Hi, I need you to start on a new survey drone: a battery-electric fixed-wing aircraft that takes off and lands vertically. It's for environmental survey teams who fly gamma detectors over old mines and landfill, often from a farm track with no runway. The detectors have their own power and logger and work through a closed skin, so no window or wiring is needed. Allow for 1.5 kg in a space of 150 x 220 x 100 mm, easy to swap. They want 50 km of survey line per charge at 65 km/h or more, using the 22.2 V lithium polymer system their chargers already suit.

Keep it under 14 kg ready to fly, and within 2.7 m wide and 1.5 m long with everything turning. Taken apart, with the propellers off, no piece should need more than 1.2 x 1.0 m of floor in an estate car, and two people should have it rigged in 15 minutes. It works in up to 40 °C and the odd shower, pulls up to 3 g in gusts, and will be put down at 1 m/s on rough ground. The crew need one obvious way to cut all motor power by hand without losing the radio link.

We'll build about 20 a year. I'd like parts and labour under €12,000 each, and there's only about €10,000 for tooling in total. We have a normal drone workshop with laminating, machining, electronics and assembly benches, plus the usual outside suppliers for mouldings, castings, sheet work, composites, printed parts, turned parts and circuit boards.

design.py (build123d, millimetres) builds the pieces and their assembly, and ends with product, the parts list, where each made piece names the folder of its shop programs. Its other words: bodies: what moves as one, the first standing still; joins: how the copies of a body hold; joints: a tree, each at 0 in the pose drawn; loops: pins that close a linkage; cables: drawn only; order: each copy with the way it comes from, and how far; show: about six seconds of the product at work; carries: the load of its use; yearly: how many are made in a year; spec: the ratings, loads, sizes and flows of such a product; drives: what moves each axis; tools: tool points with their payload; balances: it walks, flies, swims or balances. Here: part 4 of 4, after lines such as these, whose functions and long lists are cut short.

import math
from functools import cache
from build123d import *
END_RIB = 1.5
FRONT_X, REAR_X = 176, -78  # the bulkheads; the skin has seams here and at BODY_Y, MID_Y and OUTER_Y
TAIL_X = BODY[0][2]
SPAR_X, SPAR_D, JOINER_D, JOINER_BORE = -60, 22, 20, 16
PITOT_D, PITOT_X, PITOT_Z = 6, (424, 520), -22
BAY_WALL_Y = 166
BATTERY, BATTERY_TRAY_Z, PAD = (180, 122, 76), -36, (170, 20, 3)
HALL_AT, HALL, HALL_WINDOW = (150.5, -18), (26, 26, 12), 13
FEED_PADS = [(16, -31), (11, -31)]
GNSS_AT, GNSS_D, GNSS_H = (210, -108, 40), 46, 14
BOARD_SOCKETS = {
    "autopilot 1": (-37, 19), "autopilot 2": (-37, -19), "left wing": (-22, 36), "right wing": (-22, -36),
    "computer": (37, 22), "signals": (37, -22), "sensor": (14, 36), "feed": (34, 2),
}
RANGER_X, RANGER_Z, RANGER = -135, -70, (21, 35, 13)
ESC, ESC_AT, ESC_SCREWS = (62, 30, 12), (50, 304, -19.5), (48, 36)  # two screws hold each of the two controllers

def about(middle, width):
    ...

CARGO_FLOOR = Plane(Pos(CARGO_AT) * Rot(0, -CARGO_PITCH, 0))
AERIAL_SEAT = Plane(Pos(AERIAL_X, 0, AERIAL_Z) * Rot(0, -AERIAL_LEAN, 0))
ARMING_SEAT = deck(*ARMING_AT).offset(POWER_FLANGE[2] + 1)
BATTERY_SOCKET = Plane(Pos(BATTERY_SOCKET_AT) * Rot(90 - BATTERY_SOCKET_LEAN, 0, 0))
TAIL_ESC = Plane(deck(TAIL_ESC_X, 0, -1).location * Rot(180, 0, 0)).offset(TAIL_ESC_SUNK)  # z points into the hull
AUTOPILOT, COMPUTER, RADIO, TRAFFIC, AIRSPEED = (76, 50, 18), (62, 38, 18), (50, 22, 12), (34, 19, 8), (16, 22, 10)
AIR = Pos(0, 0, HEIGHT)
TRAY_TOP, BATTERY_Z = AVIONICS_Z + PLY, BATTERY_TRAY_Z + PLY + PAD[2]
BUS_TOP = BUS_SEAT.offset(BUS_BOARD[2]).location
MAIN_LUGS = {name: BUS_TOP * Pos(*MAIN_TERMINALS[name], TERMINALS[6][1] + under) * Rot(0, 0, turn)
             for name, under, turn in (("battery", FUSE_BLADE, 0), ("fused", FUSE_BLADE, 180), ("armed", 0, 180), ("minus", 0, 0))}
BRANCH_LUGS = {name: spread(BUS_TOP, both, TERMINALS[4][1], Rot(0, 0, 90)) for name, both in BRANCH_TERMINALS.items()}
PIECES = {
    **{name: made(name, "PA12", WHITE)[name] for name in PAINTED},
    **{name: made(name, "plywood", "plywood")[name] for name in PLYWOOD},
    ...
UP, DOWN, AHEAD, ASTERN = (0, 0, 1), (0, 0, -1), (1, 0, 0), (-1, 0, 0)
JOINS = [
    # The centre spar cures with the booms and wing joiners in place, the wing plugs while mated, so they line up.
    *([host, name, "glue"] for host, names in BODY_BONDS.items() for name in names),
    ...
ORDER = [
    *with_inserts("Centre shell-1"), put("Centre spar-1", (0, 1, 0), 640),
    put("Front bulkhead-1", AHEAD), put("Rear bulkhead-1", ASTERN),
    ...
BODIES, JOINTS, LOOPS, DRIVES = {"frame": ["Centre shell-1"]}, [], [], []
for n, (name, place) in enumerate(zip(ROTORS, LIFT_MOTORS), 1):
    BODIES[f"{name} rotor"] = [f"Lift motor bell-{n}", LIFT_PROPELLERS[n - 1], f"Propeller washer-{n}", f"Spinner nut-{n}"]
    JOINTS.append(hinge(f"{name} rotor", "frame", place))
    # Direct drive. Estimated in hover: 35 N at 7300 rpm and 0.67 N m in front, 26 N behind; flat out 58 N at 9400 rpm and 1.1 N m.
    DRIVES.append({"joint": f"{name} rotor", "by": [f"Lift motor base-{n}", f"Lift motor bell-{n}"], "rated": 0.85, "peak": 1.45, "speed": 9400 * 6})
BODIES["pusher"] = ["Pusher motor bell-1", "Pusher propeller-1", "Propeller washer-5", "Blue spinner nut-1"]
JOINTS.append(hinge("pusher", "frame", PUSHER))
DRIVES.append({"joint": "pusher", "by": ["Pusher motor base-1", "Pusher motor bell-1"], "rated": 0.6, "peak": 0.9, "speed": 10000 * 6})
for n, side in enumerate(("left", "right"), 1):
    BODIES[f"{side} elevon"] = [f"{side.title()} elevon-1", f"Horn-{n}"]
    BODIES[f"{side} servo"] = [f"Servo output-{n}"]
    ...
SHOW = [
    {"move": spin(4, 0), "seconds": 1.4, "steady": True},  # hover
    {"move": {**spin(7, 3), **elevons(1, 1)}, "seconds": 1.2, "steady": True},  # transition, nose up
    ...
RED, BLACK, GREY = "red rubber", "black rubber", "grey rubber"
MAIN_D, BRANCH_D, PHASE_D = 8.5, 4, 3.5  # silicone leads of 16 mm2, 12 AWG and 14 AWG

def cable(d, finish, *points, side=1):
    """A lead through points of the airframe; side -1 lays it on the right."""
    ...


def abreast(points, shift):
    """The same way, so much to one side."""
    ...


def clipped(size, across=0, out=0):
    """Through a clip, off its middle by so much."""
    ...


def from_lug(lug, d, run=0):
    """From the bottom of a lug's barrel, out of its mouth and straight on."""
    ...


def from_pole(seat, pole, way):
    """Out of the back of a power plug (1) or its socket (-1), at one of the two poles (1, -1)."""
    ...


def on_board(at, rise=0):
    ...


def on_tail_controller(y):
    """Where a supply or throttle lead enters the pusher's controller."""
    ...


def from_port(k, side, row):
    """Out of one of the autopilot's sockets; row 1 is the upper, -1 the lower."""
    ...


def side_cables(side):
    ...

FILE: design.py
def drive_cables():
    """From the battery over the distribution board and the arming socket to the five controllers."""
    esc_rear, esc_front = about(ESC_AT[0], ESC[0])
    inner, outer = about(ESC_AT[1], ESC_SCREWS[1])
    pack = BATTERY_Z + BATTERY[2]
    leads = [
        (MAIN_D, RED, *from_pole(BATTERY_SOCKET, 1, 1), (252, 31, 67), (278, 16, 60), (296, 14, pack)),  # the pack's own leads
        (MAIN_D, BLACK, *from_pole(BATTERY_SOCKET, -1, 1), (234, 18, 70), (274, 0, 61), (296, -2, pack)),
        (MAIN_D, RED, *from_lug(MAIN_LUGS["battery"], 6, 38), (204, 150, -26), (230, 144, -4), (241, 136, 28), *from_pole(BATTERY_SOCKET, 1, -1)[::-1]),
        (MAIN_D, BLACK, *from_lug(MAIN_LUGS["minus"], 6, 38), (201, 149, -9), (216, 148, 14), (219, 137, 37), *from_pole(BATTERY_SOCKET, -1, -1)[::-1]),
        (MAIN_D, RED, *from_lug(MAIN_LUGS["fused"], 6, 30), (2, 148, -30), (-16, 150, -8), *from_pole(ARMING_SEAT, -1, -1)[::-1]),
        (MAIN_D, RED, *from_lug(MAIN_LUGS["armed"], 6, 22), (16, 151, -8), *from_pole(ARMING_SEAT, 1, -1)[::-1]),
    ]
    half = BRANCH_D / 2 + 0.05
    to_front = [(23, 228, 9), (-10, 260, 3), (-7, 300, -3), (esc_rear, outer, -13)]
    to_rear = [(103, 242, 10), (103, 267, -3), (esc_front, inner, -13)]
    ways = {
        "pusher": [(5, 149, 51), (-16, 143, 49), (-76, 139, 25), (-113, 103, 14), (-145, 78, -7), (-186, 50, -6), (-200, 24, -13), on_tail_controller(8)],
        "front left": [(46, 209, 20), *to_front],
        "rear left": to_rear,
        "rear right": [(128, 150, 54), (149, 143, 60), (168, 103, 60), *clipped(10, half), (167, -100, 60), (160, -138, 52), (142, -156, 30), (112, -185, 16),
                       *((x, -y, z) for x, y, z in to_rear)],
        "front right": [(151, 149, 52), (167, 135, 60), (169, 106, 53), *clipped(10, -half), (168, -100, 55), (161, -136, 46), (134, -154, 23), (84, -185, 14),
                        *((x, -y, z) for x, y, z in to_front)],
    }
    for name, way in ways.items():
        for lug, colour, shift in zip(BRANCH_LUGS[name], (RED, BLACK), (half, -half)):
            x = lug.position.X  # the left pairs turn out through the wall's slot, the others along it
            lean = math.copysign(1, way[0][0] - x)
            turn = ([(x, 155, 35), (x, 160, 40), (x, BAY_WALL_Y + 1, 42), (x, 175, 40)] if "left" in name
                    else [(x + 3 * lean, 153, 36), (x + 9 * lean, 152, 44)])
            leads.append((BRANCH_D, colour, *from_lug(lug, 4), *turn, *abreast(way, shift)))
    return [cable(*lead) for lead in leads]


def body_cables():
    leads = []
    for (y, z), start in zip(((17, -17), (17, 17), (-17, -17)), (8, 0, -8)):  # each phase of the pusher takes an outlet of the firewall
        leads.append((PHASE_D, BLACK, TAIL_ESC.from_local_coords((-ESC[0] / 2, start, 9)), (-280, (start + y) / 2, z / 2 - 10),
                      (TAIL_X + 14, y, z), (TAIL_X - 2, y, z), (TAIL_X - 5, 0.95 * y, 0.95 * z)))
    for y, z in ((4, PITOT_Z), (-4, PITOT_Z + 1.9)):  # total and static pressure hoses
        leads.append((2.5, "clear", (PITOT_X[0], 0, z), (415, y / 2, z - 2), (406, y, -27)))
    leads += [
        (2, GREY, *from_port(-2, 1, -1), (-180, 40, 20), (-195, 33, 17), (-200, 4, -2), on_tail_controller(-8)),  # the pusher's throttle
        *((3, GREY, on_board(BOARD_SOCKETS[f"autopilot {n}"], 5), *((x, side * y, z) for x, y, z in ((-174, 30, -7), (-164, 41, 5), (-159, 37, 16))),
           *from_port(-1, side, -1)[::-1]) for n, side in ((1, 1), (2, -1))),
        (3, GREY, on_board(BOARD_SOCKETS["signals"], 5), (-113, -30, -6), (-124, -40, 7), (-129, -37, 16), *from_port(1, -1, -1)[::-1]),
        (3, GREY, on_board(BOARD_SOCKETS["computer"], 5), (-113, 28, -7), (-119, 42, -5), (-120, 54, TRAY_TOP + COMPUTER[2])),
        (3, GREY, *from_port(0, 1, -1), (-144, 46, 16), (-143, 58, 2), (-142, 60, TRAY_TOP + COMPUTER[2])),
        (2.5, GREY, *from_port(-2, -1, -1), (-164, -52, 16), (-144, -74, 0), (-138, -78, TRAY_TOP + RADIO[2])),
        (2.5, GREY, *from_port(0, -1, -1), (-140, -46, 17), (-126, -54, -2), (-122, -54, TRAY_TOP + TRAFFIC[2])),
        (2.5, GREY, *from_port(2, 1, 1), (-110, 40, 24), (-95, 40, 12), (-90, 12, -20), (-104, 6, -38), (RANGER_X, 0, RANGER_Z + RANGER[2])),
        (2.5, BLACK, (-145, -78, -24), (-176, -62, -6), (-194, -38, 28), (-186, -14, 36.5), AERIAL_SEAT.from_local_coords((-2, -2, -11))),
        (3, GREY, (GNSS_AT[0] - GNSS_D / 2, GNSS_AT[1], 49), (FRONT_X - 3, GNSS_AT[1], 49), (159, -122, 44), (143, -148, 15), *clipped(6, 1.3), (-40, -152, 24),
         (REAR_X, -142, 24), (-118, -80, 30), *from_port(1, -1, 1)[::-1]),
        (2.5, GREY, (398, -AIRSPEED[1] / 2, -27), (390, -56, -20), (356, -76, -18), (FRONT_X + 24, -76, -4), (FRONT_X, -78, 2), (165, -100, 4), (162, -130, 4),
         (140, -147, 8), *clipped(6, -1.5), (-40, -152, 20), (REAR_X, -142, 19), (-108, -80, 26), *from_port(2, -1, 1)[::-1]),
        (2, GREY, (FRONT_X - 8, HALL_AT[0], HALL_AT[1] + HALL[0] / 2), (166, 154, 8), (158, BAY_WALL_Y, 14), (130, 174, 0), (20, 174, -26), (SPAR_X, 176, -22),
         (REAR_X, 170, -22), (-104, 142, -16), (-126, 90, -4), (-130, 48, -4), on_board(BOARD_SOCKETS["sensor"], 5)),
    ]
    feed = [(79, 149, -52), (20, 150, -56), (-40, 148, -30), (-78, 144, -12), (-96, 112, -4), (-96, 50, 0), (-102, 14, 6), on_board(BOARD_SOCKETS["feed"], 16)]
    for pad, colour, shift in zip(FEED_PADS, (RED, BLACK), (-1.1, 1.1)):  # the avionics' own feed
        leads.append((2, colour, (BUS_TOP * Pos(pad)).position, (BUS_TOP * Pos(pad) * Pos(-3, -1, 6)).position, *abreast(feed, shift)))
    return [cable(*lead) for lead in leads]


product = {
    "name": "Flying-wing VTOL drone",
    "yearly": 20,
    "pieces": PIECES,
    "bodies": BODIES,
    "joins": JOINS,
    "joints": JOINTS,
    "loops": LOOPS,
    "drives": DRIVES,
    "tools": [{"on": "Cargo box-1", "at": list((AIR * CARGO_FLOOR.offset(END_RIB).location).position), "payload_kg": 1.5}],
    "carries": [{"on": ["Cargo box-1"], "newtons": 15}],
    "balances": True,  # it flies
    # Drives, 22.2 V: 96 A in hover, 19 A in cruise, 294 A flat out for seconds, 354 A if all five motors peak together. Battery, 16 mm2 pair,
    #   battery plug (180 A, 400 A peak), current sensor on the minus lead; 175 A main fuse, arming plug (the stop link: pulled, it cuts
    #   all five motors), distribution board; from there a 70 A fuse and a 12 AWG pair to each 80 A controller.
    # Lift motors (61 A flat out, 76 A at most): controllers 1 to 4, three phases each inside the boom. Pusher (50 A at most): controller 5,
    #   through the firewall. Sensorless and braked by the controllers; each of the five has a signal lead from the autopilot.
    # Avionics, 22.2 V 5 A: a feed with a 7 A fuse leaves ahead of main fuse and arming plug, so all that follows runs with the motors dead.
    #   It goes to the power board, where each of the five regulators has a 2 A fuse of its own.
    # 5 V 3 A, twice: the autopilot's two inlets, with the current and voltage signals, and the current sensor. The autopilot feeds and reads
    #   satellite receiver, airspeed sensor, rangefinder, traffic receiver, backup radio and, through the root plugs, a compass in each wing,
    #   each by its own lead and socket; coaxial to the rod aerial.
    # 6 V 3 A for each wing: its servo (2 A stalled), with its pulse, by the wing loom and the root plug.
    # 5 V 3 A: mission computer, and both tip lights by the wing looms. Coaxial from the computer's modem to each film aerial.
    # Grey leads hold several cores. The keyed plugs on signal, feed and servo leads, the bullet connectors at the controllers' inlets
    #   and in the booms' ends, and the sleeving on lugs and motor leads are left out
    "cables": [*drive_cables(), *body_cables(), *side_cables(1), *side_cables(-1)],
    "order": ORDER,
    "show": SHOW,
    "spec": {"size": [1300, 2400, None], "grams": 10500, "volts": 22.2,  # 12 kg at take-off, less 1.5 kg of payload
             "loads": [{"on": "Cargo box-1", "newtons": 45, "way": list(DOWN)},  # payload and a wing's lift at 3 g, a rotor's and the pusher's thrust
                       {"on": "Wing spar-1", "newtons": 90, "way": list(UP)}, {"on": "Motor mount-1", "newtons": 65, "way": list(UP)},
                       {"on": "Firewall-1", "newtons": 35, "way": list(AHEAD)},
                       {"on": "Foot-1", "newtons": 135, "way": list(UP)},  # touchdown at 1 m/s: 30 mm of stroke, about 4 g
                       {"on": "Battery stop-2", "newtons": 103, "way": list(AHEAD)}]},  # the battery at 3 g
}
